We make automation equipment and sell it from a catalogue to electronics plants and test labs. Our customers still carry cassettes between machines by hand, and ask for a driverless vehicle with a six-axis robot arm and cassette gripper.

1. Volume is 100 a year. Direct cost is to stay under 32,000 dollars, with little money for tooling.
2. The arm lifts 10 kg, on top of its tool. It sets a hanging cassette on a port 900 mm above the floor and 600 mm beyond the vehicle's side.
3. The tool face follows ISO 9409-1-50-4-M6. No cables outside the arm.
4. Cassettes measure 150 x 90 x 122 mm, with a 4 mm roof, two bays open at the ends, and slots at 8 mm pitch. Carry and supply two. Also carry one 6 mm plate on its 330 mm edge.
5. The deck carries 600 kg, for customers' own racks.
6. Speed is 1.2 m/s without deck load, with a stop within 0.5 m of braking.
7. With the arm folded: at most 750 mm wide, 1,050 long, 1,800 high and 330 kg.
8. Indoor floors with 5 mm steps; at least 25 mm ground clearance.
9. Eight hours of mixed work on a charge. It recharges itself within two hours at our station: 48 V, 25 A, two contacts 48 mm apart and 140 mm above the floor.
10. To be assessed to ISO 3691-4 and ISO 10218-1. A stop button within reach from every side. A stopped or flat vehicle can be freed by hand.
11. One person changes the battery. The arm is our own design, repairable joint by joint.
12. We cut, bend, weld, coat, turn, mill and assemble. Regular suppliers cast, forge, mould, extrude, print, grind, and make rubber parts and circuit boards.

## Design

**What the brief loads**

The vehicle is budgeted at 286 kg, so with a full deck 886 kg must stop. I brake from 1.2 m/s in 0.5 s, or 2.4 m/s², which takes 0.3 m. The arm's worst case is level and fully out. The 10 kg alone gives 10 x 9.81 x 1.30 = 128 N m at the shoulder. With links, wrists and gripper I estimate 281 N m.

**1. Turning between machines: two driven wheels amidships**

A steered front wheel would turn the vehicle about its rear axle. At the size limit, with that axle 150 mm from the rear, a front corner sweeps a radius of √(900² + 375²) = 975 mm. Two driven wheels on the middle axis turn it on the spot, in a circle 1,085 mm across, over the bumpers.

**2. Keeping grip from empty to 600 kg: rockers**

Sprung drive wheels need a fixed preload. The laden stop takes 886 x 2.4 = 2,130 N, and at a friction of 0.6 that asks 3.5 kN on the tyres. The empty vehicle weighs only 2.8 kN, so the springs would lift it.

Instead, each wheel shares a rocker with a front castor, 365 mm ahead. The pivot lies 180 mm ahead of the wheel, which takes about half of the rocker's load (185/365), whatever the deck carries. Two swivel castors on the chassis carry the rear.

- With 600 kg centred, body and load put 153 kg on a rear castor, 137 on a front one and 140 on a wheel. The castors are rated for 250 kg and the tyres for 400.
- Both rockers pivot on one 25 mm C45 shaft. In the laden stop each puts 4.0 kN on it, 34 mm outside its support: 137 N m over 1,534 mm³ is 89 MPa.
- With the load's centre 100 mm above the deck, the rear castors unload at 9.81 x 187/663 = 2.8 m/s², above the 2.4 of the stop.
- That stop takes 886 x 2.4 x 0.09/2 = 96 N m a wheel. The 750 W gear motors give 120 N m peak and 43 rated.

**3. Arm behind, cassettes in front**

An arm in the middle would split the deck. It stands 278 mm behind the centre, which leaves the front for two nests and two slotted rails for plates. A cabinet under the deck holds the arm's controller and raises the shoulder to 939 mm, near the port's height. The battery lies low in the base.

Stretched sideways, the arm tips with 281 N m; the vehicle resists with 286 x 9.81 x 0.208 = 584 N m, with the castors turned inward.

**4. Reach: links of 607 and 568 mm**

At the farthest port the wrist stands 784 mm out and 355 mm above the shoulder, a span of 861 mm. The links reach 1,175 mm.

**5. One joint design in three sizes**

Each joint has a frameless motor, a hollow strain wave reducer, a spring-applied brake and its own drive board. The leads run through a tube in the middle. Planetary gears with a hollow shaft would be longer and have backlash. A single joint size fails on weight: the large joint is more than 3 kg heavier than the elbow's, and at 607 mm adds about 20 N m to a shoulder with none to spare.

With 75 % reducer efficiency:

| Joint | Motor gives | Rated | Needed |
|---|---|---|---|
| Base, shoulder | 3.6 x 121 x 0.75 = 327 N m | 281 | 281 at the shoulder, estimated |
| Elbow | 1.9 x 101 x 0.75 = 144 N m | 140 | 132, estimated |
| Wrists | 0.5 x 101 x 0.75 = 38 N m | 31 | 18 from a hanging load with the gripper, estimated |

The base's reducer bearing sees an estimated 400 N m of tilt at peak, against 580 allowed.

**6. Links that hide their screws**

The links are hollow A356 castings. At the upper arm's 108 mm waist, with a 4.5 mm wall, 281 N m gives 7.7 MPa, so strength doesn't set the size. Outside flanges would need room for bolt heads. Here a spigot enters a collar, and radial screws lie under a blue silicone ring. The joints at both ends of the upper arm and at the forearm's root are also bonded.

**7. A gripper that doesn't rely on friction**

At 150 N and a friction of 0.3, two pads hold 2 x 0.3 x 150 = 90 N, less than a 10 kg cassette's 98 N. So lips on two fingers and two hooks reach under the roof, and slanted noses clamp it down. A lead screw gives 60 mm of stroke. Nests have 1 mm of play a side and a 4 mm lead-in.

**8. Seeing, stopping, freeing**

One 270-degree scanner at a corner leaves the two far sides unseen, so two stand on a diagonal. Rubber safety edges cover both ends. Four stop buttons sit in pockets at the front, rear and both cabinet sides. A release unit with its own battery frees the wheels or one arm joint.

**9. Power and cables**

Wheels and arm joints run on 48 V, and a converter makes 24 V for computers and sensors. The 40 Ah pack holds 1.92 kWh, or 240 W over eight hours. It slides onto a drawer socket behind the front hatch. In the arm, supply and bus go from board to board, with slack in the short branches.

**How it is made**

- Chassis and cabinet frame: laser-cut S235 plate and sawn tube, welded. Shaft seats are bored after welding.
- Skins: 1.5 mm DC01, cut, bent or rolled, and powder-coated. Moulded covers this large would need costly tools.
- Arm housings and links: sand-cast round one core, then machined. Die-casting tools don't pay at 100 to 300 of each a year.
- Joint caps: moulded ABS, with draft. Thermoforming can't make their bosses and tongues. These are worth tooling money.
- Flanges, motor cans and shafts: turned; bearing journals are ground.
- Gripper plates: laser-cut aluminium, drilled in jigs or on the mill.
- Pockets and battery guide: PA12 powder, without tools.
- Bought: motors, reducers, brakes, bearings, wheel drives, castors, scanners, electrics, battery and its lifting trolley.

**Assembly and service**

1. Weld and coat the chassis; fit the shaft, rockers, drives and castors.
2. Fit the charging cup, belly pan, base electrics and scanners.
3. Bolt on the cabinet frame, then its electrics, the deck and the arm's foot.
4. Build each joint on the bench. Join the arm, fit it, and close its caps.
5. Screw on the adapter and the finished gripper.
6. Fit the skirts, waist, battery, hatch and cabinet skins.

For service, the hatch and waist doors pull off magnets. Two screws free the battery. Joint modules leave through the housing's mouth, where no seam is bonded. Only a change of a bonded casting needs its seam warmed.

**Check against the brief**

The model that follows still lacks two things called for below, lower scanners at the corners and the battery's trolley, and that holds up its release.

- Cost: not costed; before release, all parts and labour must be priced against the 32,000 dollars, and the four cap moulds and the casting patterns against the money for tooling. Sheet skins, sand castings and one joint design serve it.
- Arm load: to be tested; the shoulder has no margin by estimate, and the elbow 6 %. Both torques must first be worked out again from weighed parts; a joint over its rating needs a larger reducer and motor. The wrists hold a hanging cassette of 10 kg, at 18 of 31 N m. Turned level, it is missed: the cassette's centre lies 333 mm from the wrist axis and asks 33 N m without the gripper, above the rated 31. A question to the buyer: must 10 kg also be turned level? Then wrists, elbow and shoulder all need larger reducers and motors.
- Port reach: met, 861 of 1,175 mm.
- Tool face and inside cables: met, with four M6 on a 50 mm circle round a 31.5 mm pilot, and all the arm's leads inside its housings and links. Under the gripper, about 20 mm of its presence sensor's lead lie open.
- Cassettes and plate: met; two nests hold the two cassettes supplied, and a 6.6 mm slot takes the 6 mm plate.
- Deck load: to be tested. Spread evenly between the bearers, it bends the 6 mm deck by about 8 mm, so the manual has racks stand over the bearers. With all 600 kg ahead of the arm, the rear castors unload at 1.3 m/s², and speed drops to 0.6 m/s. A full load centred more than about 240 mm above the deck also needs a lower speed. The safety controller holds each rack to a speed worked out from its load, place and height and set when the rack is fitted. The ramp on which the navigation computer and the wheel amplifiers brake is set with it, so that the stop is spread over the same 0.5 s; at 2.4 m/s² the slower vehicle would lift its rear castors just the same.
- Speed: met; the drives allow 900 degrees a second, and 764 are needed.
- Stop: torque suffices at 31 N m a wheel. The 0.3 m stop needs a tyre friction of about 0.6; to be tested on dusty floors.
- Size: met, 658 x 948 x 1,604 mm over bumpers and elbow, of 750 x 1,050 x 1,800. Scanners moved to the corners make it about 696 x 986 in plan, still within the limit.
- Mass: 286 kg by budget. The finished vehicle may come to 300 kg, still within 330; to be weighed.
- Clearance: met, with 28.7 mm under the belly pan's screw heads and 27.5 under the castors' forks. As bought, the forks would leave 25.5, which 0.5 mm of wear uses up, so their ends are trimmed by 2 mm; below the axle they carry nothing. That leaves 2.5 mm for wear.
- Steps: a 5 mm step turns a rocker about 1.1 of its 2 degrees. The body still rests on four points, so a twisted floor can lighten one corner; to be tested. So is a start against the step with a full deck: the rear castors then ask 2 x 153 x 9.81 x 0.576 = 1,730 N, slightly more than the tyres' grip of 2 x 140 x 9.81 x 0.6 = 1,650 N. If they slip, the rear castors need larger wheels.
- Eight hours: to be tested. By their ratings, computers, sensors, contactors, lamps and fans take about 130 of the 240 W, and six open arm brakes 60 more. What driving and lifting add must be worked out for a mixed shift before release; if the sum passes 240 W, the pack must grow.
- Charging: 40/25 = 1.6 h at full current; the taper at the end is to be tested. The contacts match the station, 48 mm apart and 140 mm up.
- Stop buttons: met. The front button is only 134 mm above the floor, but those on the cabinet's sides, at 676 mm, lie 136 mm from the front.
- Release: its own 50 Wh battery opens the brakes when the pack is flat. The push that the freed vehicle needs, through its 20 to 1 gearboxes, is still to be worked out and tried.
- Standards: missed by the scanners, the rest to be assessed. They look about 300 mm above the floor, over a person lying down. Both must move down until they look well below 200 mm, the thickness of ISO 3691-4's lying test body, and out past the castors to the corners, with half their 56 mm width outside the skirts, to see along the sides. That costs new corners for the chassis plate and skirts, new places for corner lamps, and a turning circle of about 1.2 m.
- Battery change: 24 kg by one person, to be tried. That is too much to lift from 200 mm above the floor, so a lifting trolley, not yet in the parts list, is to come with the vehicle, and the pack slides onto it at the sill's height.
- Repair by joint: met; no module lies behind a bonded seam.

The arm's foot slips onto two dowels 170 mm apart, one in a reamed hole and one in a slot; two round holes would bind on a small error in their distance. One fit needs care: the brake discs have only 0.04 mm of room across their flats.

design.py (build123d, millimetres) builds the pieces and their assembly, and ends with product, the parts list, where each made piece names the folder of its shop programs. Its other words: bodies: what moves as one, the first standing still; joins: how the copies of a body hold; joints: a tree, each at 0 in the pose drawn; stops: copies that meet at the end of a range; couples: gears, screws, belts and cables; rolls: how it runs on the floor; cables: drawn only; order: each copy with the way it comes from, and how far; show: about six seconds of the product at work; along: threaded on before the wire is fixed; carries: the load of its use; yearly: how many are made in a year; spec: the ratings, loads, sizes and flows of such a product; drives: what moves each axis; tools: tool points with their payload. Part 1 of 5:

FILE: design.py
"""Mobile manipulator: a differential-drive base, a control cabinet and a six-axis 10 kg arm with a cassette gripper.

The door faces -y and the drive axle lies along x. Plates, frame and skins are drawn where they stand in the robot;
a joint's pieces are drawn about its axis, with z = 0 at the housing's mouth and the branch toward +x.
"""
import math
from collections import defaultdict
from functools import cache
from types import SimpleNamespace as Sizes

from build123d import *


# ---------------------------------------------------------------- body
HALF_W, HALF_L, CORNER = 320, 465, 80
SKIN, COAT, SEAM, PANE_T = 1.5, 0.07, 0.5, 2
INSET_PLAY, SKIN_HOLE = 0.4, 7  # round what is let into a skin; under a screw's cap, so that the skin can be set
SKIN_X, SKIN_Y = HALF_W - SKIN, HALF_L - SKIN  # inner faces of the skins
CLEARANCE, BASE_TOP, CABINET_Z, DECK_Z, DECK_T = 32, 272, 382, 756, 6
DECK_TOP = DECK_Z + DECK_T
POST_Y, PAIR = 195, 20  # a pair of screws at each post
SEAM_Y, BACK_POST_X, BACK_SCREW_Z = 376, 200, 150  # the back panels
SKIRT_SCREW_Z, END_SCREW_X, END_SCREW_Z = 80, 146, 74
WAIST_SCREW_Z, CABINET_SCREW_Z = 328, (433, 700)
WAIST_X, WAIST_Y, NOTCH_X, NOTCH_Y = 250, 392, 204, 322
HATCH_X, HATCH_Z, HATCH_GAP = 162, 196, 1.5
PULL, PULL_Z = (84, 32), (225, 327)
STOP_CUP, STOP_DEPTH, CUP_WALL, CUP_FLOOR = (118, 82), 45, 3, 4
CUP_FLANGE, CUP_STRIP_X = (152, 92, 4), 69  # behind the skin
STRIP, STUD_X, STUD_L, STUD_HOLE, WASHER_T = (76, 14), 25, 15, 6, 1  # a strip with two M4 studs on the back of a skin, the holes for them, and their wide washers
BASE_STOP, CABINET_STOP = (-163, 134), (-329, 676)
KEYPAD, KEYPAD_X, KEY_PITCH, KEYPAD_STUD_X = (96, 56, 4), 108, 22, 36  # the brake release, beside the stop in the cabinet's back
DOCK, DOCK_Z, DOCK_DEPTH, CONTACT_X = (106, 48), 140, 42, 24
DOCK_PLAY, DOCK_BOSS, DOCK_EAR, DOCK_SCREW_X, DOCK_PLATE = 1, (20, 10), 6, 64, (150, 72, 6)  # the charging cup stands on the chassis
NECK, NECK_L = 10, CUP_FLOOR + DOCK_BOSS[1] + 0.3  # a contact's square neck is longer than the nylon that it passes
SENSOR_WINDOW, SENSOR_Z = (100, 32), 90
FRONT_WINDOW, FRONT_WINDOW_AT = (102, 60), (159, 138)
SIDE_WINDOW, SIDE_WINDOW_AT = (146, 42), (297, 132)
SPEAKER_AT, SPEAKER_DEPTH, GRILLE_PITCH = (153, 203), 18, 8
LAMP_Z, LAMP_H, LAMP_ARC = 156, 84, 16
BUMPER_H, BUMPER_T, BUMPER_END, BUMPER_Z = 22, 9, 272, 50
LIDAR_AT, LIDAR_W, LIDAR_Z, LIDAR_PITCH, LIDAR_BLOCK = (256, -398), 56, 242, 20, 55
HOOD_T, HOOD_W, HOOD_BACK, HOOD_H = 3, 48, 39, 57
BUTTONS_AT = [(188, -440), (290, -340)]
DOOR_X, DOOR_Z, DOOR_GAP, DOOR_DEPTH = 212.5, (417, 722), 2, 18
PIVOT = (-DOOR_X + 14, -HALF_L + 8)
HINGE_FOOT, HINGE_STUD_Z, HINGE_SEAT, HINGE_PLAY = (68, 22, 3), 13, -2.4, 1  # a pin leaf's foot, the height of its studs, its collar's face, and the door's end play
HINGE_BUSH_BORE, HINGE_BUSH_OD, HINGE_BUSH_L, HINGE_BUSH_FLANGE, HINGE_BUSH_T, HINGE_BUSH_CH = 5, 7, 5, 11, 1, 0.5
HINGE_PIN = HINGE_BUSH_BORE - 0.06
LATCH_AT, LATCH_STUDS, LATCH_PROUD = (159, 604), (-40, -76), (2, 4.5)  # plate and lever stay well behind the bumper's face
LEDGE_W, LEDGE_L, LEDGE_DROP = 28, 68, 22  # under the hatch's sides
JAMB_X, JAMB_Z = (HATCH_X - 11, HATCH_X + 8), (BASE_TOP + 1, CABINET_Z - 7)  # behind the waist doors' sides

# ---------------------------------------------------------------- chassis and running gear
PLATE_Z, PLATE_T, PLATE_X, PLATE_Y = 184, 8, 300, 445
PLATE_TOP = PLATE_Z + PLATE_T
PAN_T = 4
PAN_TOP = CLEARANCE + PAN_T
SPINE_X, SPINE_T, SPINE_Y, PAN_SCREW_Y = 211, 10, (-240, 250), (-120, 90, 180)
BULKHEAD_Y, BULKHEAD_T = (-224, 226), 8
WHEEL_D, WHEEL_W, WHEEL_X, RIM_D, WHEEL_WEB = 180, 50, 250, 150, 28
AXLE_Z = WHEEL_D / 2
# The body's front tipping line is the cross shaft. It lies far enough forward to keep the rear castors down in a stop with 600 kg on the deck,
# and midway between wheels and front castors, so that the tyres keep the grip for that stop when the deck is empty. With the whole load ahead of the arm, the speed is set to 0.6 m/s.
SHAFT_Y, SHAFT_Z, SHAFT_D = -180, 78, 25
BUSH_D, BUSH_L, BUSH_FLANGE, BUSH_WALL, SHIM_T = 28, 21.5, 35, 1.5, 1  # ISO 3547 flanged bush; DIN 988 shim ring
END_PLAY, OUTER_SHIMS = 0.25, 2  # on each side of a rocker; the outer shims are chosen at assembly, 1 to 3 mm in all, to give that play
ROCKER_X = SPINE_X + SPINE_T + SHIM_T + END_PLAY + BUSH_WALL
ROCKER_T, ROCKER_FOOT, ROCKER_TOP, ROCKER_SWING, BOSS_D, BOSS_L = 20, 48, 167.5, 2, 45, 50
BOSS_END = ROCKER_X + ROCKER_T + BOSS_L
SHAFT_END = BOSS_END + BUSH_WALL + END_PLAY + OUTER_SHIMS * SHIM_T
GEARBOX_PILOT, GEARBOX_PCD = 56, 76
BUFFER_Y, BUFFER = (SHAFT_Y - 172.5, SHAFT_Y + 172.5), (20, 25, 10)
CASTOR_X, CASTOR_Y, CASTOR_H, CASTOR_HOLES = 234, (-365, 345), 105, (40, 30)
CASTOR_D, CASTOR_TRAIL, SHELF_T, ARCH_T, ARCH_HALF, ARCH_R = 75, 26, 10, 8, 62, 10
RISER, RISER_BOLT = (30, 60), 14
RISER_X = WAIST_X - SKIN - RISER[0] / 2
STUDS_AT = [(sx * x, sy * y) for x, y in ((275, 125), (212, 425)) for sx in (1, -1) for sy in (1, -1)]
BATTERY, BATTERY_REAR, BATTERY_TAB, BATTERY_BOLT_X, SLIDE_T = (230, 380, 165), 12, (22, 3), 100, 5
BATTERY_FRONT, BATTERY_Z = BATTERY_REAR - BATTERY[1], PLATE_TOP + SLIDE_T
SLIDE_L = BATTERY[1] + BATTERY_TAB[0]
RAMP_L, RAMP_FLARE, RAMP_H, RAMP_HALF, BATTERY_PLAY = 38, 10, 20, 135, 1
DRAWER_SOCKET, DRAWER_NOSE, DRAWER_EAR_X = (150, 36, 70), (120, 36, 20), 86
CATCH_X, CATCH_PITCH = 138, 16

# ---------------------------------------------------------------- cabinet frame
FLOOR_T, TUBE, TUBE_WALL, POST_W, POST_WALL, BEARER_H = 6, 40, 3, 60, 4, 20
FLOOR_TOP = CABINET_Z + FLOOR_T
FRAME_TOP = DECK_Z - BEARER_H
POST_X = SKIN_X - TUBE / 2
CROSS_Y, BEARER_X, BEARER_Y = (-POST_Y, POST_Y, 370), 252, (-320, 385)
PAD, PAD_BOLT_X = (260, 236), 110
FANS_AT, FAN_PITCH = [(-120, 426), (120, 426)], 25
TRUNK_WAY, ARM_WAY, PENDANT_X = ((380, 90), (0, 145), 20), 60, 18  # cable ways: size, middle and corner; bore; where the pendant's lead rises
# bought electrics: length, width and height, the middle on its plate, and the plate
UNITS = {
    "Main fuse": ((70, 40, 45), [(-130, 345)], "plate"),
    "Contactor": ((56, 56, 66), [(-130, 270), (-130, 190)], "plate"),
    "Precharge unit": ((50, 30, 30), [(-20, 182)], "plate"),
    "Power terminal": ((70, 44, 45), [(-10, 135)], "plate"),
    "Converter": ((110, 70, 42), [(120, 150)], "plate"),
    "Safety controller": ((98, 100, 60), [(-20, 272)], "plate"),
    "Navigation computer": ((130, 150, 58), [(110, 290)], "plate"),
    "Wheel amplifier": ((90, 130, 45), [(-192, -60), (192, -60)], "plate"),
    "Code camera": ((44, 44, 60), [(0, -75)], "pan"),
    "Arm controller": ((360, 260, 160), [(0, -70)], "floor"),
    "Vision computer": ((200, 130, 70), [(-100, -310)], "floor"),
    "Network switch": ((110, 80, 40), [(130, -310)], "floor"),
    "Terminal rail": ((240, 35, 50), [(0, 250)], "floor"),
    "Release unit": ((150, 70, 70), [(0, 335)], "floor"),
}
UNIT_EAR, UNIT_FOOT, SOCKET_ROW = 8, 2, 6

# ---------------------------------------------------------------- on the deck
ARM_Y = 278
DECK_SCREWS = [(sx * BEARER_X, sy * y) for sx in (1, -1) for sy in (1, -1) for y in (238, 288)]
ANTENNA_AT, ANTENNA, ANTENNA_THREAD = (219, 367), (48, 2), (32, 1.5, 13)
CASSETTE, CASSETTES_AT, SLOT_PITCH, CASSETTE_WALL = (150, 90, 122), [(-150, -310), (-150, -120)], 8, 4
NEST, NEST_FLOOR, NEST_X, NEST_SCREW_Y, NEST_PLAY = (58, 112, 32), 12, 61, 28, 1
NEST_LEAD, NEST_SLOPE = 4, 30  # the lead-in round the pocket: its width, and its angle to the wall
RAIL, RIB, RAIL_X, RAIL_Y, RIB_START = (50, 25), (20, 25), (113, 219), (-405, 45), 18
RIB_SHIFT, RIB_SLOT, RAIL_SCREW_Y = 8, (6.6, 8), (-340, -130, 10)
SAMPLE, SAMPLE_Y, SAMPLE_LEAN = (330, 82, 6), -381, 24

# ---------------------------------------------------------------- arm
UPPER_ARM, FOREARM, FLANGE_OFFSET, SHOULDER_HEIGHT = 607, 568, 110, 177
J1_ANGLE, FOLD, TOOL_ANGLE = 25, 41, 24
FIT, PRESS = 0.05, 0.006  # a side: the play of a pilot, and the grip of a bearing's seat
DOWEL_GRIP, SEAL_GRIP, FLOAT = 0.02, 0.25, 0.1  # a pressed dowel's hole is reamed under; a seal's squeeze a side; the end play of the rear bearing's outer ring
SLOT_PLAY, SLOT_RUN = 0.03, 0.5  # the room of a second dowel in its slot: across it, and each way along it
GAP, BAND, STRETCH = 0.5, 1.2, 0.6  # between a housing and the collar it turns on; the seam ring's rebate, and how far its bore is under size a side
STOCK = 1.5  # left on castings for the mill
FOOT_D, FOOT_PCD, FOOT_FLANGE, FOOT_POCKET, FOOT_FLAT, PLUG_Z, PLUG_PITCH = 190, 170, 12, 17, 80, 28, 19


def collar(d, width, screw, count, land=0, depth=None):
    """The mouth that takes a spigot. Its radial screws lie under the seam ring; the loaded collars have a land between the ring and their end."""
    back, wall = land + width, screw + 1.3
    return Sizes(r=d / 2, width=width, screw=screw, count=count, land=land, back=back, screws_at=land + width / 2, wall=wall,
                 bore=d / 2 - BAND - wall, depth=depth or back + 2, ring=d / 2 - BAND - STRETCH)


LAND, BONDED = 3, 18  # the depth of a collar whose spigot is also bonded with retaining compound
BIG_COLLAR, ELBOW_COLLAR, WRIST_COLLAR = collar(150, 11, 4, 18, LAND), collar(116, 11, 4, 12, LAND), collar(90, 9, 3, 8)
ROOT_COLLAR, NECK_COLLAR, BARREL_COLLAR = collar(140, 11, 4, 18, LAND, BONDED), collar(114, 9, 3, 16, LAND, BONDED), collar(90, 9, 3, 16, LAND, BONDED)
PIN, PIN_Z, PIN_OUT, PIN_SLOT = (3, 6), 2.5, 1.5, (3.1, 4.5)  # a pin in each spigot and a slot in its collar clock the joint

# what stands behind the motor: bearings (bore, outside, width, inner ring, code), cable tube, brake, encoders, board; and the seal on the input shaft's nose
BIG_END = Sizes(name="Large", bearing=(25, 37, 7, 28.8, 6805), steady=(20, 32, 7, 23.8, 6804), tube=(20, 1), brake=80, pilot=44, pcd=70, ring=44, boss=38, supply=3.6, seal=(25, 32, 4),
                clip=Sizes(t=1.2, groove=23.9, slot=1.3, back=3, lug=4.4, wide=4, gap=4.2, hole=2, grams=1.8))  # DIN 471
SMALL_END = Sizes(name="Small", bearing=(15, 24, 5, 17.9, 6802), steady=(10, 19, 5, 12.9, 6800), tube=(10, 1), brake=62, pilot=30, pcd=54, ring=30, boss=24, supply=2.2, seal=(15, 21, 3),
                  clip=Sizes(t=1, groove=14.3, slot=1.1, back=2.2, lug=3.6, wide=3.4, gap=3.3, hole=1.7, grams=0.7))
OUTPUT_Z, HUB_Z, CAN_FLANGE, SEAT_L, PILOT_L, BUSH_SKIRT = 2, 6, 3, 12, 2, 3
RACE_V, TEETH_L, COVER_T, HAT_T = 2.5, 12, 6, 0.8  # in a reducer: the depth of the race, the width of the teeth, the rear cover, the flexspline's wall
BEARING_LAND = 1  # how far a shoulder reaches over the rear bearing's outer ring
SHAFT_FLAT, FLAT_Z, DISC_HUB, DISC_Z = 0.8, 4.4, 3.5, (5, 7)  # the depth and start of the two flats that drive the brake disc, its hub's wall, its place in the brake
# heights over the brake: each encoder ring's hub and track; the encoder housing's flange, roof and bearing seat
MOTOR_HUB, MOTOR_TRACK, OUTPUT_TRACK, OUTPUT_HUB, RING_HUB = (0.5, 5), (5, 8), (9, 12), (12, 16.5), 4
HOUSING_FLANGE, HOUSING_ROOF, STEADY_Z, READER_NOSE = 4, (13, 15), 18, 8
STANDOFFS, STANDOFF_STUD, BOARD_T = (15, 20), 8, 1.6
STANDOFF_ANGLE, READER_ANGLE, LEAD_ANGLE, READER_PITCH = 90, 150, 270, 8
# The sockets, all on top of their board: x, y, the height of the mated plug, and the angle at which the lead comes round the board's edge.
# Those of the tube take the leads from the cable tube, and those of the branch the leads from the housing's branch.
SOCKETS = {"Large": {"tube supply": (27, 10, 24, None), "branch supply": (38, 10, 24, -8), "tube bus": (-13, 28, 7.5, None), "branch bus": (18, 40, 7.5, 35),
                     "motor": (0, -43, 24, 292), "brake": (-43, 1, 7.5, 180), "encoder": (-36, 24, 6.5, 150)},
           "Medium": {"tube supply": (12.5, 26, 20, None), "branch supply": (29.5, -2, 4.2, 42), "tube bus": (-12, 26, 7.5, None), "branch bus": (9.5, 40, 7.5, 52),
                      "motor": (0, -40.5, 17, 288), "brake": (-37, 1, 7.5, 180), "encoder": (-30, 20, 6.5, 150)},
           "Small": {"tube supply": (18.5, 2, 20, None), "branch supply": (26.5, 6, 20, -10), "tube bus": (-10, 20, 7.5, None), "branch bus": (0.5, 18.5, 7.5, 28),
                     "motor": (0, -29.5, 17, 287), "brake": (-26, -2, 7.5, 184), "encoder": (-21.5, 11.5, 6.5, 152)}}
ELBOW_NOTCH, LYING_PLUG = 25, 19  # under the elbow's low cap the supply plug lies flat, and its leads go down through a notch in the board
BUS_D, SIGNAL_D = 3, 2


def joint_size(**given):
    """One size of joint, and the stations along its axis that follow from it."""
    s = Sizes(**given)
    s.r = s.collar.r
    s.mouth = s.r - 3
    s.seat = s.flange[1] + CAN_FLANGE
    s.can = s.body / 2 + 2.5
    s.teeth_z = s.flange[0] + 2
    s.cover_z = s.body_end - COVER_T
    s.seal = (s.hub[0], s.cover_seal, 4)
    s.stack_z = s.body_end + 2 + s.winding
    s.stack_end = s.stack_z + s.stack
    s.wall_z = s.stack_end + s.winding + 2
    s.can_end = s.wall_z + s.end.bearing[2] + 2
    s.clip_z = s.can_end + PILOT_L
    s.bearing_z = s.clip_z - s.end.bearing[2]
    s.brake_end = s.can_end + s.brake[0]
    s.shaft_end = s.brake_end + MOTOR_TRACK[1]
    s.tube_end = s.brake_end + STEADY_Z + s.end.steady[2] + 4
    s.board_z = s.brake_end + HOUSING_FLANGE + STANDOFFS[0]
    s.web_z = -GAP - s.collar.width + 5
    s.tube_start = s.web_z - BUSH_SKIRT
    s.riser = s.can + 3.5
    s.lead_r = (s.stator + s.air) / 4 - 1
    return s


# race, tilt: the pitch circle of the reducer's crossed rollers, and the tilting moment that they may carry
# torque: continuous and peak at the joint; amps: in the motor at that peak; brake: its length and torque; lead: one of the motor's cores, and the hole for the three
LARGE = joint_size(name="Large", collar=BIG_COLLAR, end=BIG_END, wall=4.5, knee=135, tip=63, length=197, slant=(146, 33),
                   frame=32, flange=(16, 27), pcd=132, screw=5, count=12, body=108, body_end=58, teeth=81, out=(96, 72, 8), race=111, tilt=580, cover_seal=58,
                   stator=100, air=75, rotor=62, stack=25, winding=6, hub=(50, 38, 4), ratio=121, torque=(281, 395), speed=120,
                   amps=26, brake=(18, 3.5), lead=(2.8, 8), board=104)
MEDIUM = joint_size(name="Medium", collar=ELBOW_COLLAR, end=BIG_END, wall=4, knee=112, tip=50, length=155, slant=(108, 28),
                    frame=25, flange=(14, 22), pcd=99, screw=5, count=12, body=86, body_end=48, teeth=64, out=(74, 57, 6), race=85, tilt=258, cover_seal=52,
                    stator=85, air=63, rotor=51, stack=18, winding=5.5, hub=(45, 36, 3), ratio=101, torque=(140, 190), speed=180,
                    amps=19, brake=(13, 2), lead=(2.2, 6.5), board=92)
SMALL = joint_size(name="Small", collar=WRIST_COLLAR, end=SMALL_END, wall=4, knee=115, tip=39, length=153, slant=(110, 26),
                   frame=17, flange=(12, 18), pcd=74, screw=3, count=12, body=62, body_end=40, teeth=43, out=(52, 40, 4), race=60, tilt=124, cover_seal=35,
                   stator=60, air=43, rotor=33, stack=10, winding=4.5, hub=(28, 22.5, 2.5), ratio=101, torque=(31, 55), speed=180,
                   amps=5.5, brake=(14, 0.6), lead=(1.6, 5), board=70)
# housings: the branch's axis lies at "rise" from the mouth, its collar ends at "reach" from the joint's axis
BASE_HOUSING = Sizes(size=LARGE, rise=91, reach=117, collar=BIG_COLLAR, blend=12)
SHOULDER_HOUSING = Sizes(size=LARGE, rise=81.5, reach=94, collar=ROOT_COLLAR, blend=7)
ELBOW_HOUSING = Sizes(size=MEDIUM, rise=67, reach=78, collar=NECK_COLLAR, blend=8)
WRIST_HOUSING = Sizes(size=SMALL, rise=63, reach=61.5, collar=WRIST_COLLAR, blend=6)
BARREL = Sizes(rise=65.5, reach=73, collar=BARREL_COLLAR, blend=5, length=122, dome=4.5, wall=4)
# caps: how far the end lies from the housing's mouth, and how far its badge stands out
LARGE_CAP, ELBOW_CAP = Sizes(size=LARGE, length=LARGE.length, badge=3), Sizes(size=MEDIUM, length=MEDIUM.length, badge=1)
WRIST_CAP, HAND_CAP = Sizes(size=SMALL, length=SMALL.length, badge=1), Sizes(size=SMALL, length=163, badge=-1)
CAP_WALL, CAP_DRAFT = 2.5, math.tan(math.radians(0.75))
GASKET_T, CAP_GAP = 1, 0.8  # the gasket on a housing's rim, free and squeezed
CAP_RIBS, CAP_RIB, TONGUE_L, TONGUE_PLAY = (45, 135, 225, 315), (2.5, 1.2), 4, 0.7  # ribs whose ends reach into the housing and locate the cap
FOOT_H = SHOULDER_HEIGHT - BASE_HOUSING.rise - GAP
# links: distance from the root's shoulder and diameter, between the two collars
UPPER_LINK = Sizes(length=UPPER_ARM - SHOULDER_HOUSING.reach - ELBOW_HOUSING.reach, ends=(ROOT_COLLAR, NECK_COLLAR), wall=4.5,
                   rows=[(60, 127), (150, 115), (300, 108)])
FORE_LINK = Sizes(length=FOREARM - BARREL.reach - WRIST_HOUSING.reach, ends=(BARREL_COLLAR, WRIST_COLLAR), wall=3.5,
                  rows=[(125, 80), (290, 73), (375, 79)])
FLANGE_H = FLANGE_OFFSET - WRIST_HOUSING.rise - GAP
FLANGE_PCD, FLANGE_PILOT, SOCKET_Z, SOCKET_ANGLE = 50, 31.5, -29, -90  # ISO 9409-1-50-4-M6
FLANGE_FLOOR, FLANGE_ROOM, RECESS_H = 11 - FLANGE_H, 36, 6
TOOL_BOARD, TOOL_STANDOFF, TOOL_POSTS = 52, 8, [(s * 21, 0) for s in (1, -1)]
TOOL_SOCKETS = {"supply": (-4, 0), "bus": (6.5, 0), "side": (0, -11.5), "centre": (0, 11.5)}

# ---------------------------------------------------------------- gripper, from the flange's face; x along its housing
ADAPTER_H, TOOL_X, TOOL_W, TOOL_PLATE, TOOL_H, END_T, JAW_T = 20, (-70, 168), 80, 6, 76, 8, 8
MOUNT_X, MOUNT_W, MOUNT_T, MOUNT_SCREW, PLUG_WAY = (-59, 66), 64, 6, (52, 15), 16  # the plate under the adapter, to which the gripper is screwed from outside
TOOL_TOP = -ADAPTER_H - TOOL_PLATE
TOOL_BOTTOM = TOOL_TOP - TOOL_H
END_SCREW_Y, COVER_SCREW_Z = 24, (TOOL_TOP - 20, TOOL_BOTTOM + 14)
GUIDE_X, GUIDE_SCREWS, CARRIAGE_X, CARRIAGE_L, STROKE = (33, 137), (47.5, 72.5, 97.5, 122.5), 55, 45, 60
SPINDLE_Z, MOTOR_PITCH, LEAD, NUT_PITCH, CARRIAGE_PITCH = TOOL_TOP - 35, 15.5, 2, 9.5, 10
SLIDER, SLIDER_TOP, NUT_WALL = (40, 28, 37), TOOL_TOP - 13, 16
MOTOR_FACE, MOTOR_L, MOTOR_PILOT, MOTOR_WALL, WIRE_Y, WIRE_Z, WIRE_HOLE = -14, 46, 22, (8, 72, 58), 30, TOOL_TOP - 21, 9  # NEMA 17
END_RECESS, END_RECESS_Z = (54, 48, 4), TOOL_TOP - 36
STOP_PINS = (CARRIAGE_X - CARRIAGE_L / 2 - 2.5, CARRIAGE_X + CARRIAGE_L / 2 + STROKE + 2.5)
PAD_T, BLADE_T = 3, 3
LIP, HOOK_LIP, HOOK_T = (20, 4), 8, 4  # the lips of two fingers and two hooks go under a cassette's roof
WEDGE, NOSE_L, NOTCH_GAP, SQUEEZE = 25, 5, 1.5, 0.1  # a slanted nose over each lip clamps the roof onto it; the jaw's pad is squeezed that far
SENSOR_X, SENSOR_Y, SENSOR_PITCH, CAMERA_L = 116, -30, 10, 22
FINGER_T, FINGER_X, FINGER_TIP, FINGER_SCREW_Z = 6, (14, 48), -170, (SLIDER_TOP - 7, SLIDER_TOP - 31)
JAW_SCREW, GUARD_Z, GUARD_L, CAMERA_SCREW_Z = (10, TOOL_BOTTOM + 9), -140, 172, (TOOL_TOP - 25, TOOL_TOP - 45)

# ---------------------------------------------------------------- fasteners
PITCH = {2.5: 0.45, 3: 0.5, 4: 0.7, 5: 0.8, 6: 1, 8: 1.25, 10: 1.5}
CORE = {2.5: 2.05, 3: 2.5, 4: 3.3, 5: 4.2, 6: 5, 8: 6.8, 10: 8.5}
CLEAR = {2.5: 2.9, 3: 3.4, 4: 4.5, 5: 5.5, 6: 6.6, 8: 9, 10: 11}
HEAD = {2.5: 4.5, 3: 5.5, 4: 7, 5: 8.5, 6: 10, 8: 13, 10: 16}
KEY = {2.5: 2, 3: 2.5, 4: 3, 5: 4, 6: 5, 8: 6, 10: 8}
SUNK = 0.2  # a countersunk head lies this far under the face
X, Y, Z = Vector(1, 0, 0), Vector(0, 1, 0), Vector(0, 0, 1)
BOTH = (1, -1)
CUT = Mode.SUBTRACT
HERE, HALF_TURN = Location(), Rot(0, 0, 180)


# ================================================================ features
def polar(r, angle, z=0):
    return Vector(r * math.cos(math.radians(angle)), r * math.sin(math.radians(angle)), z)


def point(frame, *p):
    return (frame * Pos(*p)).position


def direction(frame, way):
    return point(frame, way) - frame.position


def bolt_circle(d, count, z=0, start=None):
    """Evenly spaced points; the first lies half a step from +x, or at start."""
    return [polar(d / 2, (180 / count if start is None else start) + 360 * k / count, z) for k in range(count)]


def corner_of(before, at, after, size):
    """Start, middle and end of a corner that is rounded (size > 0) or chamfered (size < 0, no middle)."""
    a, b = (before - at).normalized(), (after - at).normalized()
    if size < 0:
        return at - a * size, None, at - b * size
    half = math.acos(a.dot(b)) / 2
    run = size / math.tan(half)
    return at + a * run, at + (a + b).normalized() * (size / math.sin(half) - size), at + b * run


def corners(points):
    """The corners of a closed outline of points (x, y), (x, y, radius) or (x, y, -chamfer)."""
    spots = [Vector(p[0], p[1]) for p in points]
    return [corner_of(spots[k - 1], spots[k], spots[(k + 1) % len(spots)], p[2]) if len(p) > 2 and p[2] else (spots[k], None, spots[k])
            for k, p in enumerate(points)]


def sketch(points, plane):
    turns = corners(points)
    with BuildSketch(plane) as outline:
        with BuildLine():
            for (start, middle, end), (following, _, _) in zip(turns, turns[1:] + turns[:1]):
                if middle is not None:
                    ThreePointArc(start, middle, end)
                elif (end - start).length > 1e-6:
                    Line(start, end)
                if (following - end).length > 1e-6:
                    Line(end, following)
        make_face()
    return outline.sketch


def prism(points, axis, start, end, mode=Mode.ADD):
    """An outline in (y, z), (x, z) or (x, y), extruded along x, y or z."""
    plane, way = {"x": (Plane.YZ.offset(start), X), "y": (Plane.XZ.offset(-start), Y), "z": (Plane.XY.offset(start), Z)}[axis]
    extrude(sketch(points, plane), amount=abs(end - start), dir=way * math.copysign(1, end - start), mode=mode)


def oblong(x0, x1, y0, y1, r=0):
    return [(x0, y0, r), (x1, y0, r), (x1, y1, r), (x0, y1, r)]


def window(size, at=(0, 0), r=0, more=0):
    return oblong(at[0] - size[0] / 2 - more, at[0] + size[0] / 2 + more, at[1] - size[1] / 2 - more, at[1] + size[1] / 2 + more, r)


def mirrored(half):
    """A closed outline from its half on the side of +x."""
    return half + [(-p[0], *p[1:]) for p in reversed(half)]


def block(x0, x1, y0, y1, z0, z1, r=0, mode=Mode.ADD):
    prism(oblong(x0, x1, y0, y1, r), "z", z0, z1, mode)


def turned(profile, at=(0, 0, 0), along=Z, mode=Mode.ADD):
    """A section of (radius, height) points, revolved about the axis through at."""
    frame = Plane(at, z_dir=along)
    revolve(sketch(profile, Plane(at, x_dir=frame.x_dir, z_dir=-frame.y_dir)), Axis(at, along), mode=mode)


def rod(d, at, along, length, mode=Mode.ADD):
    with Locations(Plane(at, z_dir=along)):
        Cylinder(d / 2, length, align=(Align.CENTER, Align.CENTER, Align.MIN), mode=mode)


def hexagon(flats, z0, z1, mode=Mode.ADD):
    prism([(p.X, p.Y) for p in bolt_circle(flats / math.cos(math.radians(30)), 6)], "z", z0, z1, mode)


def bent(path, t, radius):
    """The section of a sheet that lies to the left of a path of square corners, with that inner bend radius."""
    ways = [(Vector(*b) - Vector(*a)).normalized() for a, b in zip(path, path[1:])]
    near, far = [], []
    for k, p in enumerate(path):
        a, b = ways[max(k - 1, 0)], ways[min(k, len(ways) - 1)]
        turn = round(a.cross(b).Z)
        q = Vector(*p) + Z.cross(a + b if turn else a) * t
        near.append((*p, turn and radius + t * (turn > 0)))
        far.append((q.X, q.Y, turn and radius + t * (turn < 0)))
    return near + far[::-1]


def plain(at, along, d, depth, sink=0, ream=False):
    """A drilled hole; sink is a countersink's diameter."""
    return Sizes(at=Vector(at), along=Vector(along), d=d, depth=depth, tap=0, pitch=0, thread=0, sink=sink, ream=ream)


def dowel_seat(at, along, d, depth):
    return plain(at, along, d - DOWEL_GRIP, depth, ream=True)


def dowel_pair(first, second, along, d, depth):
    """What slips onto two dowels: a reamed hole on the first, and on the second a slot that points at the first."""
    return Sizes(hole=plain(first, along, d, depth, ream=True), slot=Vector(second), run=(Vector(second) - Vector(first)).normalized(), width=d + SLOT_PLAY)


def sunk(at, along, m, depth):
    return plain(at, along, CLEAR[m], depth, sink=2.24 * m + 2 * SUNK)


def tapped(at, along, m, thread, blind=False, fine=None):
    pitch, core = (fine, round(m - fine, 1)) if fine else (PITCH[m], CORE[m])
    return Sizes(at=Vector(at), along=Vector(along), d=core, depth=thread + 3 * pitch * blind, tap=m, pitch=pitch, thread=thread, sink=0, ream=False)


def drill(holes):
    """Cuts the holes; threads are plain, at their major diameter."""
    tools = []
    for h in holes:
        mouth = Plane(h.at, z_dir=h.along)
        tools.append(Solid.make_cylinder(h.d / 2, h.depth, mouth))
        if h.tap:
            tools[-1] = tools[-1].fuse(Solid.make_cylinder(h.tap / 2, h.thread, mouth)).clean()
        if h.sink:
            tools[-1] = tools[-1].fuse(Solid.make_cone(h.sink / 2, h.d / 2, (h.sink - h.d) / 2, mouth)).clean()
    add(tools, mode=CUT)


def locate(pair):
    """Cuts the hole and the slot for a pair of dowels."""
    drill([pair.hole])
    with BuildSketch(Plane(pair.slot, x_dir=pair.run, z_dir=pair.hole.along)) as slot:
        SlotCenterToCenter(2 * SLOT_RUN, pair.width)
    extrude(slot.sketch, amount=pair.hole.depth, mode=CUT)


def threaded(points, along, m, depth):
    """The tapped holes of a bought unit."""
    return [plain(p, along, m, depth) for p in points]


def threads(holes):
    return [thread(h.d, h.at, h.at + h.along * h.depth) for h in holes]


def thread(d, start, end, male=False, pitch=None):
    return {"male": male, "d": d, "pitch": pitch or PITCH[d], "from": xyz(start), "to": xyz(end)}


def xyz(point):
    return [round(v, 4) for v in Vector(point)]


# ================================================================ arm: skin
def barrel_profile(s, inset=0, start=0, length=None, draft=0):
    """A joint's outside, which narrows toward the cap's end, or the room that far inside it."""
    top = (length or s.length) - inset
    return [(0, start), (s.r - inset, start), (s.r - inset - draft * (s.knee - start), s.knee, 200 - inset), (s.tip - inset, top, max(7 - inset, 2)), (0, top)]


def slant_plane(s, shift=0):
    """The seam between housing and cap: highest on the branch's side."""
    return Plane((0, 0, s.slant[0]), x_dir=(s.r, 0, s.slant[1]), z_dir=(-s.slant[1], 0, s.r)).offset(shift)


def branch_axis(h):
    return dict(at=(0, 0, h.rise), along=X)


def tee(h, profile):
    """A barrel with a branch that flows out of it."""
    c = h.collar
    with BuildPart() as skin:
        turned(profile)
        root = min(c.r, profile[1][0] - 4)
        turned([(0, 0), (root, 0), (c.r, h.reach - c.width), (0, h.reach - c.width)], **branch_axis(h))
        fillet([e for e in skin.edges() if e.geom_type == GeomType.BSPLINE], h.blend)
        rod(2 * c.r, (h.reach - c.width, 0, h.rise), X, c.width)
        seam_groove(c, branch_end(h))
    return skin.part


def branch_room(h, r, wall, end):
    """The cored way through a branch; it narrows to the shoulder on which the spigot stops."""
    c = h.collar
    throat, root = c.bore - 3, min(c.r, r - 4) - wall
    return [(0, 0), (root, 0), (root, h.reach - c.depth - 16), (throat, h.reach - c.depth - 4), (throat, end), (0, end)]


def housing_room(h, past=1):
    """The cored hollow of a housing, with the ring that the reducer is screwed to."""
    s = h.size
    inner, ring = s.r - s.wall, s.can - STOCK
    with BuildPart() as room:
        turned(branch_room(h, s.r, s.wall, h.reach + past), **branch_axis(h))
        rod(2 * min(s.r + 1, h.reach - h.collar.depth - 0.5), (0, 0, 0), Z, s.seat + SEAT_L, CUT)
        turned([(0, -past), (s.mouth - STOCK, -past), (s.mouth - STOCK, s.seat - STOCK - 0.5, 2.5), (ring, s.seat - STOCK), (ring, s.seat + SEAT_L - 1),
                (inner, s.seat + SEAT_L + 1, 2.5), *barrel_profile(s, s.wall)[2:]])
    return room.part


def collar_bore(c, end):
    return [(0, end - c.depth), (c.bore, end - c.depth), (c.bore, end - 0.5), (c.bore + 0.5, end), (0, end)]


def seam_groove(c, frame):
    """Takes the seam ring; the frame's z leaves the collar's end."""
    turned(oblong(c.r - BAND, c.r + 8, -c.back, -c.land), frame.position, direction(frame, Z), CUT)


def pin_slot(c, frame):
    width, depth = PIN_SLOT
    with BuildSketch(Plane(frame)) as slot:
        SlotCenterPoint((c.bore - PIN_OUT, 0), (c.bore + PIN_OUT, 0), width)
    extrude(slot.sketch, amount=-depth, mode=CUT)


def collar_spots(c, frame):
    """Where a collar's screws stand in its groove, and the way that they point."""
    return [((frame * Pos(p)).position, ((frame * Pos(0, 0, p.Z)).position - (frame * Pos(p)).position).normalized())
            for p in bolt_circle(2 * (c.r - BAND), c.count, -c.screws_at)]


def collar_holes(c, frame):
    return [sunk(p, way, c.screw, c.wall + 1) for p, way in collar_spots(c, frame)]


def spigot_holes(c, frame, depth, blind):
    return [*[tapped(p + way * c.wall, way, c.screw, depth, blind) for p, way in collar_spots(c, frame)],
            dowel_seat(point(frame, c.bore, 0, -PIN_Z), direction(frame, -X), PIN[0], PIN[1] - PIN_OUT)]


def branch_end(h):
    return Pos(h.reach, 0, h.rise) * Rot(0, 90, 0)


def seat_holes(s):
    return [tapped(p, Z, s.screw, SEAT_L + 2) for p in bolt_circle(s.pcd, s.count, s.seat)]


def housing(h):
    s = h.size
    with BuildPart() as part:
        add(tee(h, barrel_profile(s)))
        split(bisect_by=slant_plane(s), keep=Keep.BOTTOM)
        add(housing_room(h), mode=CUT)
        turned([(0, 0), (s.mouth + 0.5, 0), (s.mouth, 0.5), (s.mouth, s.seat), (s.can, s.seat), (s.can, s.seat + SEAT_L + 2), (0, s.seat + SEAT_L + 2)], mode=CUT)
        turned(collar_bore(h.collar, h.reach), **branch_axis(h), mode=CUT)
        pin_slot(h.collar, branch_end(h))
        drill(seat_holes(s) + collar_holes(h.collar, branch_end(h)))
    return part.part


@cache
def make_base_housing():
    return housing(BASE_HOUSING)


@cache
def make_shoulder_housing():
    return housing(SHOULDER_HOUSING)


@cache
def make_elbow_housing():
    return housing(ELBOW_HOUSING)


@cache
def make_wrist_housing():
    return housing(WRIST_HOUSING)


def cap_body(c, inset):
    """The outside of a cap with its round badge, or the room that far inside it."""
    s, badge = c.size, c.size.end.pcd / 2 - 7 - math.copysign(inset, c.badge)
    turned([*barrel_profile(s, inset, s.slant[0] - s.slant[1] - 1, c.length, CAP_DRAFT)[:-1], (badge, c.length - inset), (badge - 0.5, c.length - inset + c.badge), (0, c.length - inset + c.badge)])


def cap_feet(s):
    return bolt_circle(s.end.pcd, 3, s.board_z + BOARD_T + STANDOFFS[1], STANDOFF_ANGLE)


def cap_rib(c, angle):
    """A drafted blade inside a cap's wall, and the cone that trims its end to a tongue for the housing's bore."""
    s, (deep, thick) = c.size, CAP_RIB
    rim = s.slant[0] + s.slant[1] * polar(s.r - s.wall, angle).X / s.r
    r = s.r - s.wall - TONGUE_PLAY - (s.r - s.tip) * max(rim - s.knee, 0) / (s.length - s.wall - s.knee)
    end = rim - TONGUE_L
    with BuildPart() as blade:
        loft([sketch(oblong(r - deep - more, s.r, -thick / 2 - more, thick / 2 + more), Plane((0, 0, z), x_dir=polar(1, angle), z_dir=Z))
              for z, more in ((end, 0), (c.length, CAP_DRAFT * (c.length - end)))])
    return blade.part, [(0, end), (r - 0.6, end), (r + 0.3, rim + TONGUE_L), (0, rim + TONGUE_L)]


def cap_tongue(c, angle):
    blade, cone = cap_rib(c, angle)
    with BuildPart() as part:
        add(blade)
        turned(cone, mode=Mode.INTERSECT)
    return part.part


def cap_boss(c, at, mode=Mode.ADD):
    high = c.length - CAP_WALL - at.Z
    root = 5 + CAP_DRAFT * high
    turned([(0, 0), (5, 0), (root, high + 0.02, 1), (root + 1.2, high + 0.02), (root + 1.2, high + 1), (0, high + 1)], at, mode=mode)


def cap_room(c):
    with BuildPart() as room:
        cap_body(c, CAP_WALL)
        add([cap_rib(c, angle)[0] for angle in CAP_RIBS], mode=CUT)
        for p in cap_feet(c.size):
            cap_boss(c, p, CUT)
    return room.part


def cap(c):
    """The slanted cover of a joint. Four tongues locate it in the housing, and three screws, deep in its bosses, draw it onto the gasket."""
    with BuildPart() as part:
        cap_body(c, 0)
        add(cap_room(c), mode=CUT)
        split(bisect_by=slant_plane(c.size, CAP_GAP), keep=Keep.TOP)
        add([cap_tongue(c, angle) for angle in CAP_RIBS])
        for p in cap_feet(c.size):  # a wrist cap's boss reaches past the seam
            cap_boss(c, p)
            turned([(0, 0), (CLEAR[3] / 2, 0), (CLEAR[3] / 2, CAP_WALL), (3.3, CAP_WALL, 0.5), (3.3 + CAP_DRAFT * c.length, c.length), (0, c.length)], p, mode=CUT)
    return part.part


@cache
def make_large_cap():
    return cap(LARGE_CAP)


@cache
def make_elbow_cap():
    return cap(ELBOW_CAP)


@cache
def make_wrist_cap():
    return cap(WRIST_CAP)


@cache
def make_hand_cap():
    return cap(HAND_CAP)


def rim_line(s, inset):
    """Points round the slanted seam, that far inside the joint's skin, in the seam's plane."""
    seam, skin = slant_plane(s), turned_piece(barrel_profile(s, inset))
    rays = [Axis(seam.origin, direction(seam.location, way)) for way in bolt_circle(2, 24, 0, 0)]
    hits = [max((p for p, _ in skin.find_intersection_points(ray)), key=ray.direction.dot) for ray in rays]
    return [(p.X, p.Y) for p in map(seam.to_local_coords, hits)]


def cap_gasket(s):
    """Self-adhesive, on the housing's rim; it is drawn at its free thickness."""
    rims = [rim_line(s, inset) for inset in (0.2, s.wall)]
    with BuildPart() as part:
        with BuildSketch():
            for points, mode in zip(rims, (Mode.ADD, CUT)):
                with BuildLine():
                    for k in range(0, len(points), 2):
                        ThreePointArc(points[k - 2], points[k - 1], points[k])
                make_face(mode=mode)
        extrude(amount=GASKET_T)
    return part.part


@cache
def make_large_cap_gasket():
    return cap_gasket(LARGE)


@cache
def make_medium_cap_gasket():
    return cap_gasket(MEDIUM)


@cache
def make_small_cap_gasket():
    return cap_gasket(SMALL)


def barrel_outside():
    r = ELBOW_COLLAR.r
    return [(0, 0), (r, 0), (r, BARREL.length - BARREL.dome, 3), (r / 2, BARREL.length, 330), (0, BARREL.length)]


def barrel_room(past=1):
    c, inner, top = ELBOW_COLLAR, ELBOW_COLLAR.r - BARREL.wall, BARREL.length - BARREL.wall
    with BuildPart() as room:
        turned(branch_room(BARREL, c.r, BARREL.wall, BARREL.reach + past), **branch_axis(BARREL))
        turned([(0, -past), (c.bore - 3, -past), (c.bore - 3, c.depth + 4), (inner, c.depth + 14), (inner, top - BARREL.dome, 3), (inner / 2, top, 280), (0, top)])
    return room.part


BARREL_MOUTH = Rot(180, 0, 0)


@cache
def make_elbow_barrel():
    """The root of the forearm, on the elbow's output flange."""
    c = ELBOW_COLLAR
    with BuildPart() as part:
        add(tee(BARREL, barrel_outside()))
        seam_groove(c, BARREL_MOUTH)
        add(barrel_room(), mode=CUT)
        turned(collar_bore(c, 0), along=-Z, mode=CUT)
        turned(collar_bore(BARREL.collar, BARREL.reach), **branch_axis(BARREL), mode=CUT)
        pin_slot(c, BARREL_MOUTH)
        pin_slot(BARREL.collar, branch_end(BARREL))
        drill(collar_holes(c, BARREL_MOUTH) + collar_holes(BARREL.collar, branch_end(BARREL)))
    return part.part


def waisted(link, inset, margin, before, after):
    """A solid of revolution that follows the link's waist, inset from its outside, to within margin of each shoulder; before and after are the (radius, z) points of its ends."""
    root, tip = link.ends
    (z0, d0), (z1, d1) = link.rows[0], link.rows[-1]
    first = (root.r + (d0 / 2 - root.r) * margin / z0 - inset, margin)
    last = (tip.r + (d1 / 2 - tip.r) * margin / (link.length - z1) - inset, link.length - margin)
    with BuildPart() as solid:
        with BuildSketch(Plane.XZ):
            with BuildLine():
                Spline(first, *[(d / 2 - inset, z) for z, d in link.rows], last)
                Polyline(last, *after, (0, after[-1][1]), (0, before[0][1]), *before, first)
            make_face()
        revolve(axis=Axis.Z)
    return solid.part


def link_room(link, past=1):
    root, tip = link.ends
    return waisted(link, link.wall, 24, [(root.bore - 7, -root.depth - past), (root.bore - 7, 2)], [(tip.bore - 7, link.length - 2), (tip.bore - 7, link.length + tip.depth + past)])


def link_ends(link):
    """Each end's collar, and the frame in which that collar ends."""
    return zip(link.ends, (HERE, Pos(0, 0, link.length) * Rot(180, 0, 0)))


def link_holes(link):
    return [hole for c, frame in link_ends(link) for hole in spigot_holes(c, frame, 8, False)]


def arm_link(link):
    """A waisted hollow casting with a spigot at each end."""
    root, tip = link.ends
    a, b, low, high = root.bore - FIT, tip.bore - FIT, 0.5 - root.depth, link.length + tip.depth - 0.5
    with BuildPart() as part:
        add(waisted(link, 0, 0, [(a - 0.5, low), (a, low + 0.5), (a, 0)], [(b, link.length), (b, high - 0.5), (b - 0.5, high)]))
        add(link_room(link), mode=CUT)
        drill(link_holes(link))
    return part.part


@cache
def make_upper_arm():
    return arm_link(UPPER_LINK)


@cache
def make_forearm():
    return arm_link(FORE_LINK)


def seam_ring(c):
    """A blue band that is stretched into a collar's groove, over its screws; it is drawn at its free size."""
    with BuildPart() as part:
        rod(2 * c.r, (0, 0, -c.width), Z, c.width - 0.1)
        rod(2 * c.ring, (0, 0, -c.width), Z, c.width, CUT)
    return part.part


@cache
def make_shoulder_ring():
    return seam_ring(BIG_COLLAR)


@cache
def make_root_ring():
    return seam_ring(ROOT_COLLAR)


@cache
def make_neck_ring():
    return seam_ring(NECK_COLLAR)


@cache
def make_elbow_ring():
    return seam_ring(ELBOW_COLLAR)


@cache
def make_wrist_ring():
    return seam_ring(WRIST_COLLAR)


FOOT_PROFILE = [(70, 0, -0.5), (FOOT_D / 2, 0, -0.5), (FOOT_D / 2, 8), (BIG_COLLAR.r, FOOT_H - BIG_COLLAR.back), (BIG_COLLAR.r, FOOT_H), (BIG_COLLAR.bore, FOOT_H, -0.5),
                (BIG_COLLAR.bore, FOOT_H - BIG_COLLAR.depth), (62, FOOT_H - BIG_COLLAR.depth), (62, 62), (70, 40)]
FOOT_COLLAR = Pos(0, 0, FOOT_H)
FOOT_BOLTS, FOOT_DOWELS = bolt_circle(FOOT_PCD, 4), bolt_circle(FOOT_PCD, 2)
FOOT_SOLE_HOLES = [plain(p, Z, CLEAR[8], FOOT_FLANGE) for p in FOOT_BOLTS]
FOOT_PAIR = dowel_pair(*FOOT_DOWELS, Z, 8, 9)
FOOT_SIDE_HOLES = [plain((FOOT_FLAT, 0, PLUG_Z), -X, 16, 14), *[tapped((FOOT_FLAT, s * PLUG_PITCH, PLUG_Z), -X, 4, 14) for s in BOTH]]

@cache
def make_foot():
    with BuildPart() as part:
        turned(FOOT_PROFILE)
        seam_groove(BIG_COLLAR, FOOT_COLLAR)
        pin_slot(BIG_COLLAR, FOOT_COLLAR)
        block(FOOT_FLAT, FOOT_D, -FOOT_D, FOOT_D, 0, FOOT_H, mode=CUT)
        with BuildSketch(Plane.XY.offset(FOOT_FLANGE)) as pockets:  # for the bolts' heads
            with PolarLocations(FOOT_PCD / 2 + FOOT_POCKET, 4, 45):
                SlotCenterToCenter(2 * FOOT_POCKET, FOOT_POCKET)
        extrude(pockets.sketch, amount=FOOT_H, mode=CUT)
        drill(FOOT_SOLE_HOLES + FOOT_SIDE_HOLES + collar_holes(BIG_COLLAR, FOOT_COLLAR))
        locate(FOOT_PAIR)
    return part.part


def tool_flange_profile(c=WRIST_COLLAR):
    recess, core = RECESS_H - FLANGE_H, CENTRE_HOLE.d / 2
    return [(FLANGE_PILOT / 2, -FLANGE_H, -0.5), (c.r - 3, -FLANGE_H), (c.r, 3 - FLANGE_H), (c.r, -c.width), (c.r - BAND, -c.width), (c.r - BAND, 0), (c.bore, 0, -0.5), (c.bore, -c.depth),
            (FLANGE_ROOM, -c.depth), (FLANGE_ROOM, FLANGE_FLOOR), (core, FLANGE_FLOOR), (core, recess), (FLANGE_PILOT / 2, recess)]


FLANGE_BOLTS, FLANGE_PIN = bolt_circle(FLANGE_PCD, 4), polar(FLANGE_PCD / 2, 90)
CENTRE_HOLE = tapped(Z * (RECESS_H - FLANGE_H), Z, 10, FLANGE_FLOOR + FLANGE_H - RECESS_H, fine=0.75)  # for the gripper's contact plate
TOOL_FLANGE_HOLES = [*[tapped(p - Z * FLANGE_H, Z, 6, 11) for p in FLANGE_BOLTS], plain(FLANGE_PIN - Z * FLANGE_H, Z, 6, 11, ream=True), CENTRE_HOLE,
                     *[tapped((*p, FLANGE_FLOOR), -Z, 3, 7, True) for p in TOOL_POSTS],
                     tapped(polar(WRIST_COLLAR.r, SOCKET_ANGLE, SOCKET_Z), -polar(1, SOCKET_ANGLE), 10, 10.5, fine=0.75), *collar_holes(WRIST_COLLAR, HERE)]


@cache
def make_tool_flange():
    with BuildPart() as part:
        turned(tool_flange_profile())
        pin_slot(WRIST_COLLAR, HERE)
        drill(TOOL_FLANGE_HOLES)
    return part.part


@cache
def make_tool_board():
    """Makes the tools' fused and switched 24 V, and gives them a bus of their own."""
    with BuildPart() as part:
        rod(TOOL_BOARD, (0, 0, 0), Z, BOARD_T)
        drill([plain((*p, 0), Z, 3.2, BOARD_T) for p in TOOL_POSTS])
    return part.part


# ================================================================ arm: inside a joint
def output_flange_profile(s):
    c, front = s.collar, -GAP - s.collar.depth
    spigot, hub, tube = c.bore - FIT, s.out[0] / 2 + 5, s.end.tube[0] / 2 + 0.03
    return [(spigot - 13, front, -0.5), (spigot, front, -0.5), (spigot, -GAP), (hub, -GAP), (hub, HUB_Z, -0.8), (s.out[0] / 2, HUB_Z, -0.5), (s.out[0] / 2, OUTPUT_Z),
            (tube, OUTPUT_Z, -0.5), (tube, s.web_z, -0.3), (spigot - 13, s.web_z)]


def output_flange_holes(s):
    return ([plain(p, Z, CLEAR[s.out[2]], OUTPUT_Z - s.web_z) for p in bolt_circle(s.out[1], s.count, s.web_z)]
            + spigot_holes(s.collar, Pos(0, 0, -GAP), 2 * s.collar.screw + 1.5, True))


def output_flange(s):
    """Screwed to the reducer's output; its rim is the spigot for the next link, and the lip seal runs on its hub."""
    with BuildPart() as part:
        turned(output_flange_profile(s))
        drill(output_flange_holes(s))
    return part.part


def motor_can_profile(s):
    rim, seat, stator, pilot = s.mouth - 1, s.end.bearing[1] / 2 - PRESS, s.stator / 2 + 0.03, s.end.pilot / 2 - 0.02
    shoulder = s.end.bearing[1] / 2 - BEARING_LAND
    return [(s.body / 2, s.flange[1], -0.5), (rim, s.flange[1]), (rim, s.seat), (s.can - FIT, s.seat), (s.can - FIT, s.can_end, -1), (pilot, s.can_end), (pilot, s.clip_z, -0.5), (seat, s.clip_z, -0.5),
            (seat, s.bearing_z), (shoulder, s.bearing_z), (shoulder, s.wall_z, -0.5), (stator - 2, s.wall_z), (stator - 2, s.stack_end), (stator, s.stack_end), (stator, s.body_end + 2),
            (s.body / 2, s.body_end + 0.5)]


def motor_can_holes(s):
    wall = s.can_end - s.wall_z
    return [*[plain(p, Z, CLEAR[s.screw], CAN_FLANGE) for p in bolt_circle(s.pcd, s.count, s.flange[1])],
            *[tapped(p, -Z, 3, wall) for p in bolt_circle(s.end.pcd, 3, s.can_end, 0)], plain(polar(s.lead_r, LEAD_ANGLE, s.can_end), -Z, s.lead[1], wall)]


def motor_can(s):
    """Holds the stator, the rear bearing and the brake in line with the reducer, and passes their heat to the housing.
    The bearing goes in from behind, against a shoulder, and the brake shuts its seat."""
    with BuildPart() as part:
        turned(motor_can_profile(s))
        drill(motor_can_holes(s))
    return part.part


def rotor_shaft_profile(s, stock=0):
    """The journal is ground; stock is what the lathe leaves on it."""
    seat, journal, bore, front = s.rotor / 2 - 0.02, s.end.bearing[0] / 2 + PRESS / 2, s.end.tube[0] / 2 + 0.75, s.stack_z - 2
    return [(s.hub[0] / 2, front, -0.5), (seat + 2, front), (seat + 2, s.stack_z), (seat, s.stack_z), (seat, s.stack_end, -0.5), (journal + 1.2, s.stack_end), (journal + 1.2, s.bearing_z),
            (journal + stock, s.bearing_z), (journal + stock, s.shaft_end, -0.4 - stock), (bore, s.shaft_end), (bore, s.stack_end - 5), (s.hub[0] / 2, s.stack_end - 5)]


def rotor_shaft_holes(s):
    return [plain(p, Z, CLEAR[s.hub[2]], 5) for p in bolt_circle(s.hub[1], 4, s.stack_end - 5)]


def shaft_flat(end):
    """How far each of the two flats lies from the axis."""
    return end.bearing[0] / 2 - SHAFT_FLAT


def rotor_shaft(s):
    """Sits on the wave generator's hub and carries the rotor and the motor's encoder ring; the brake disc floats on its two flats.
    Its shoulder and a circlip take the reducer's thrust, either way, into the rear bearing."""
    flat, clip = shaft_flat(s.end), s.end.clip
    with BuildPart() as part:
        turned(rotor_shaft_profile(s))
        turned(oblong(clip.groove / 2, s.end.bearing[1] / 2, s.clip_z, s.clip_z + clip.slot), mode=CUT)
        for side in BOTH:
            block(side * flat, side * (flat + 1), -10, 10, s.can_end + FLAT_Z, s.shaft_end, mode=CUT)
        drill(rotor_shaft_holes(s))
    return part.part


def tube_radius(end):
    """Ground to slide through its bearing."""
    return end.tube[0] / 2 - PRESS / 2


def cable_tube(s):
    """Turns with the output, between its seat in the flange and a ball bearing: it guards the leads from the rotor shaft, and carries the output's encoder ring.
    It runs dry, inside the reducer's hollow shaft."""
    d, wall = s.end.tube
    return turned_piece(oblong(d / 2 - wall, tube_radius(s.end), s.tube_start, s.tube_end))


def encoder_wall(end):
    """The inner and outer radius of the encoder housing's wall."""
    return end.ring / 2 + 1.5, end.ring / 2 + 4


def encoder_housing_profile(end):
    (room, wall), (low, high) = encoder_wall(end), HOUSING_ROOF
    pilot, rim, hub, top = wall - 0.52, end.pcd / 2 + 3.5, end.tube[0] / 2 + RING_HUB + 0.8, STEADY_Z + end.steady[2]
    seat, shoulder = end.steady[1] / 2 - PRESS, end.steady[1] / 2 - 1.2
    return [(room, -1.5), (pilot, -1.5, -0.4), (pilot, 0), (rim, 0), (rim, HOUSING_FLANGE), (wall, HOUSING_FLANGE), (wall, high, -0.5), (end.boss / 2, high), (end.boss / 2, top, -0.5),
            (seat, top, -0.4), (seat, STEADY_Z), (shoulder, STEADY_Z), (shoulder, STEADY_Z - 1), (hub, STEADY_Z - 1), (hub, low), (room, low)]


READER_Z, LEAD_NOTCH = (MOTOR_TRACK[0] + OUTPUT_TRACK[1]) / 2, 10


def reader_spots(end):
    return [point(Rot(0, 0, READER_ANGLE), encoder_wall(end)[1] + 4.5, s * READER_PITCH, 0) for s in BOTH]


def encoder_housing_holes(end):
    return [*[plain(p, Z, CLEAR[3], HOUSING_FLANGE) for p in bolt_circle(end.pcd, 3, 0, STANDOFF_ANGLE)], *[plain(p, Z, CLEAR[2.5], HOUSING_FLANGE) for p in reader_spots(end)],
            plain(polar(encoder_wall(end)[1], READER_ANGLE, READER_Z), -polar(1, READER_ANGLE), READER_NOSE, 3.2)]


def encoder_housing(end):
    """Piloted on the brake, it holds the cable tube's bearing and the reader, so that ring and reader keep their places to each other."""
    with BuildPart() as part:
        turned(encoder_housing_profile(end))
        with BuildSketch() as notch:  # for the motor's leads
            SlotCenterPoint(polar(end.pcd / 2 + 4, LEAD_ANGLE), polar(end.pcd / 2 - 1, LEAD_ANGLE), LEAD_NOTCH)
        extrude(notch.sketch, amount=HOUSING_FLANGE, mode=CUT)
        drill(encoder_housing_holes(end))
    return part.part


def board_notches(s):
    """The middle and diameter of each round cut in a driver board's edge."""
    return [(polar(s.board / 2, SOCKETS[s.name]["branch supply"][3]), ELBOW_NOTCH)] if s is MEDIUM else []


def driver_board(s):
    with BuildPart() as part:
        turned(oblong(s.end.boss / 2 + 1, s.board / 2, 0, BOARD_T))
        drill([plain(p, Z, d, BOARD_T) for p, d in [*[(p, 3.2) for p in bolt_circle(s.end.pcd, 3, 0, STANDOFF_ANGLE)], *board_notches(s)]])
    return part.part


@cache
def make_large_output_flange():
    return output_flange(LARGE)


@cache
def make_medium_output_flange():
    return output_flange(MEDIUM)


@cache
def make_small_output_flange():
    return output_flange(SMALL)


@cache
def make_large_motor_can():
    return motor_can(LARGE)


@cache
def make_medium_motor_can():
    return motor_can(MEDIUM)


@cache
def make_small_motor_can():
    return motor_can(SMALL)


@cache
def make_large_rotor_shaft():
    return rotor_shaft(LARGE)


@cache
def make_medium_rotor_shaft():
    return rotor_shaft(MEDIUM)


@cache
def make_small_rotor_shaft():
    return rotor_shaft(SMALL)


@cache
def make_large_cable_tube():
    return cable_tube(LARGE)


@cache
def make_medium_cable_tube():
    return cable_tube(MEDIUM)


@cache
def make_small_cable_tube():
    return cable_tube(SMALL)


@cache
def make_large_encoder_housing():
    return encoder_housing(BIG_END)


@cache
def make_small_encoder_housing():
    return encoder_housing(SMALL_END)


@cache
def make_large_driver_board():
    return driver_board(LARGE)


@cache
def make_medium_driver_board():
    return driver_board(MEDIUM)


@cache
def make_small_driver_board():
    return driver_board(SMALL)


def race(s, play):
    """From front to back, the face between the reducer's two bearing rings, with the V of its crossed rollers."""
    r, z = s.race / 2 + play, s.flange[0] + 0.5
    return [(r, HUB_Z + 1), (r, z - RACE_V), (r + RACE_V, z), (r, z + RACE_V), (r, z + RACE_V + 0.5 + 10 * play)]
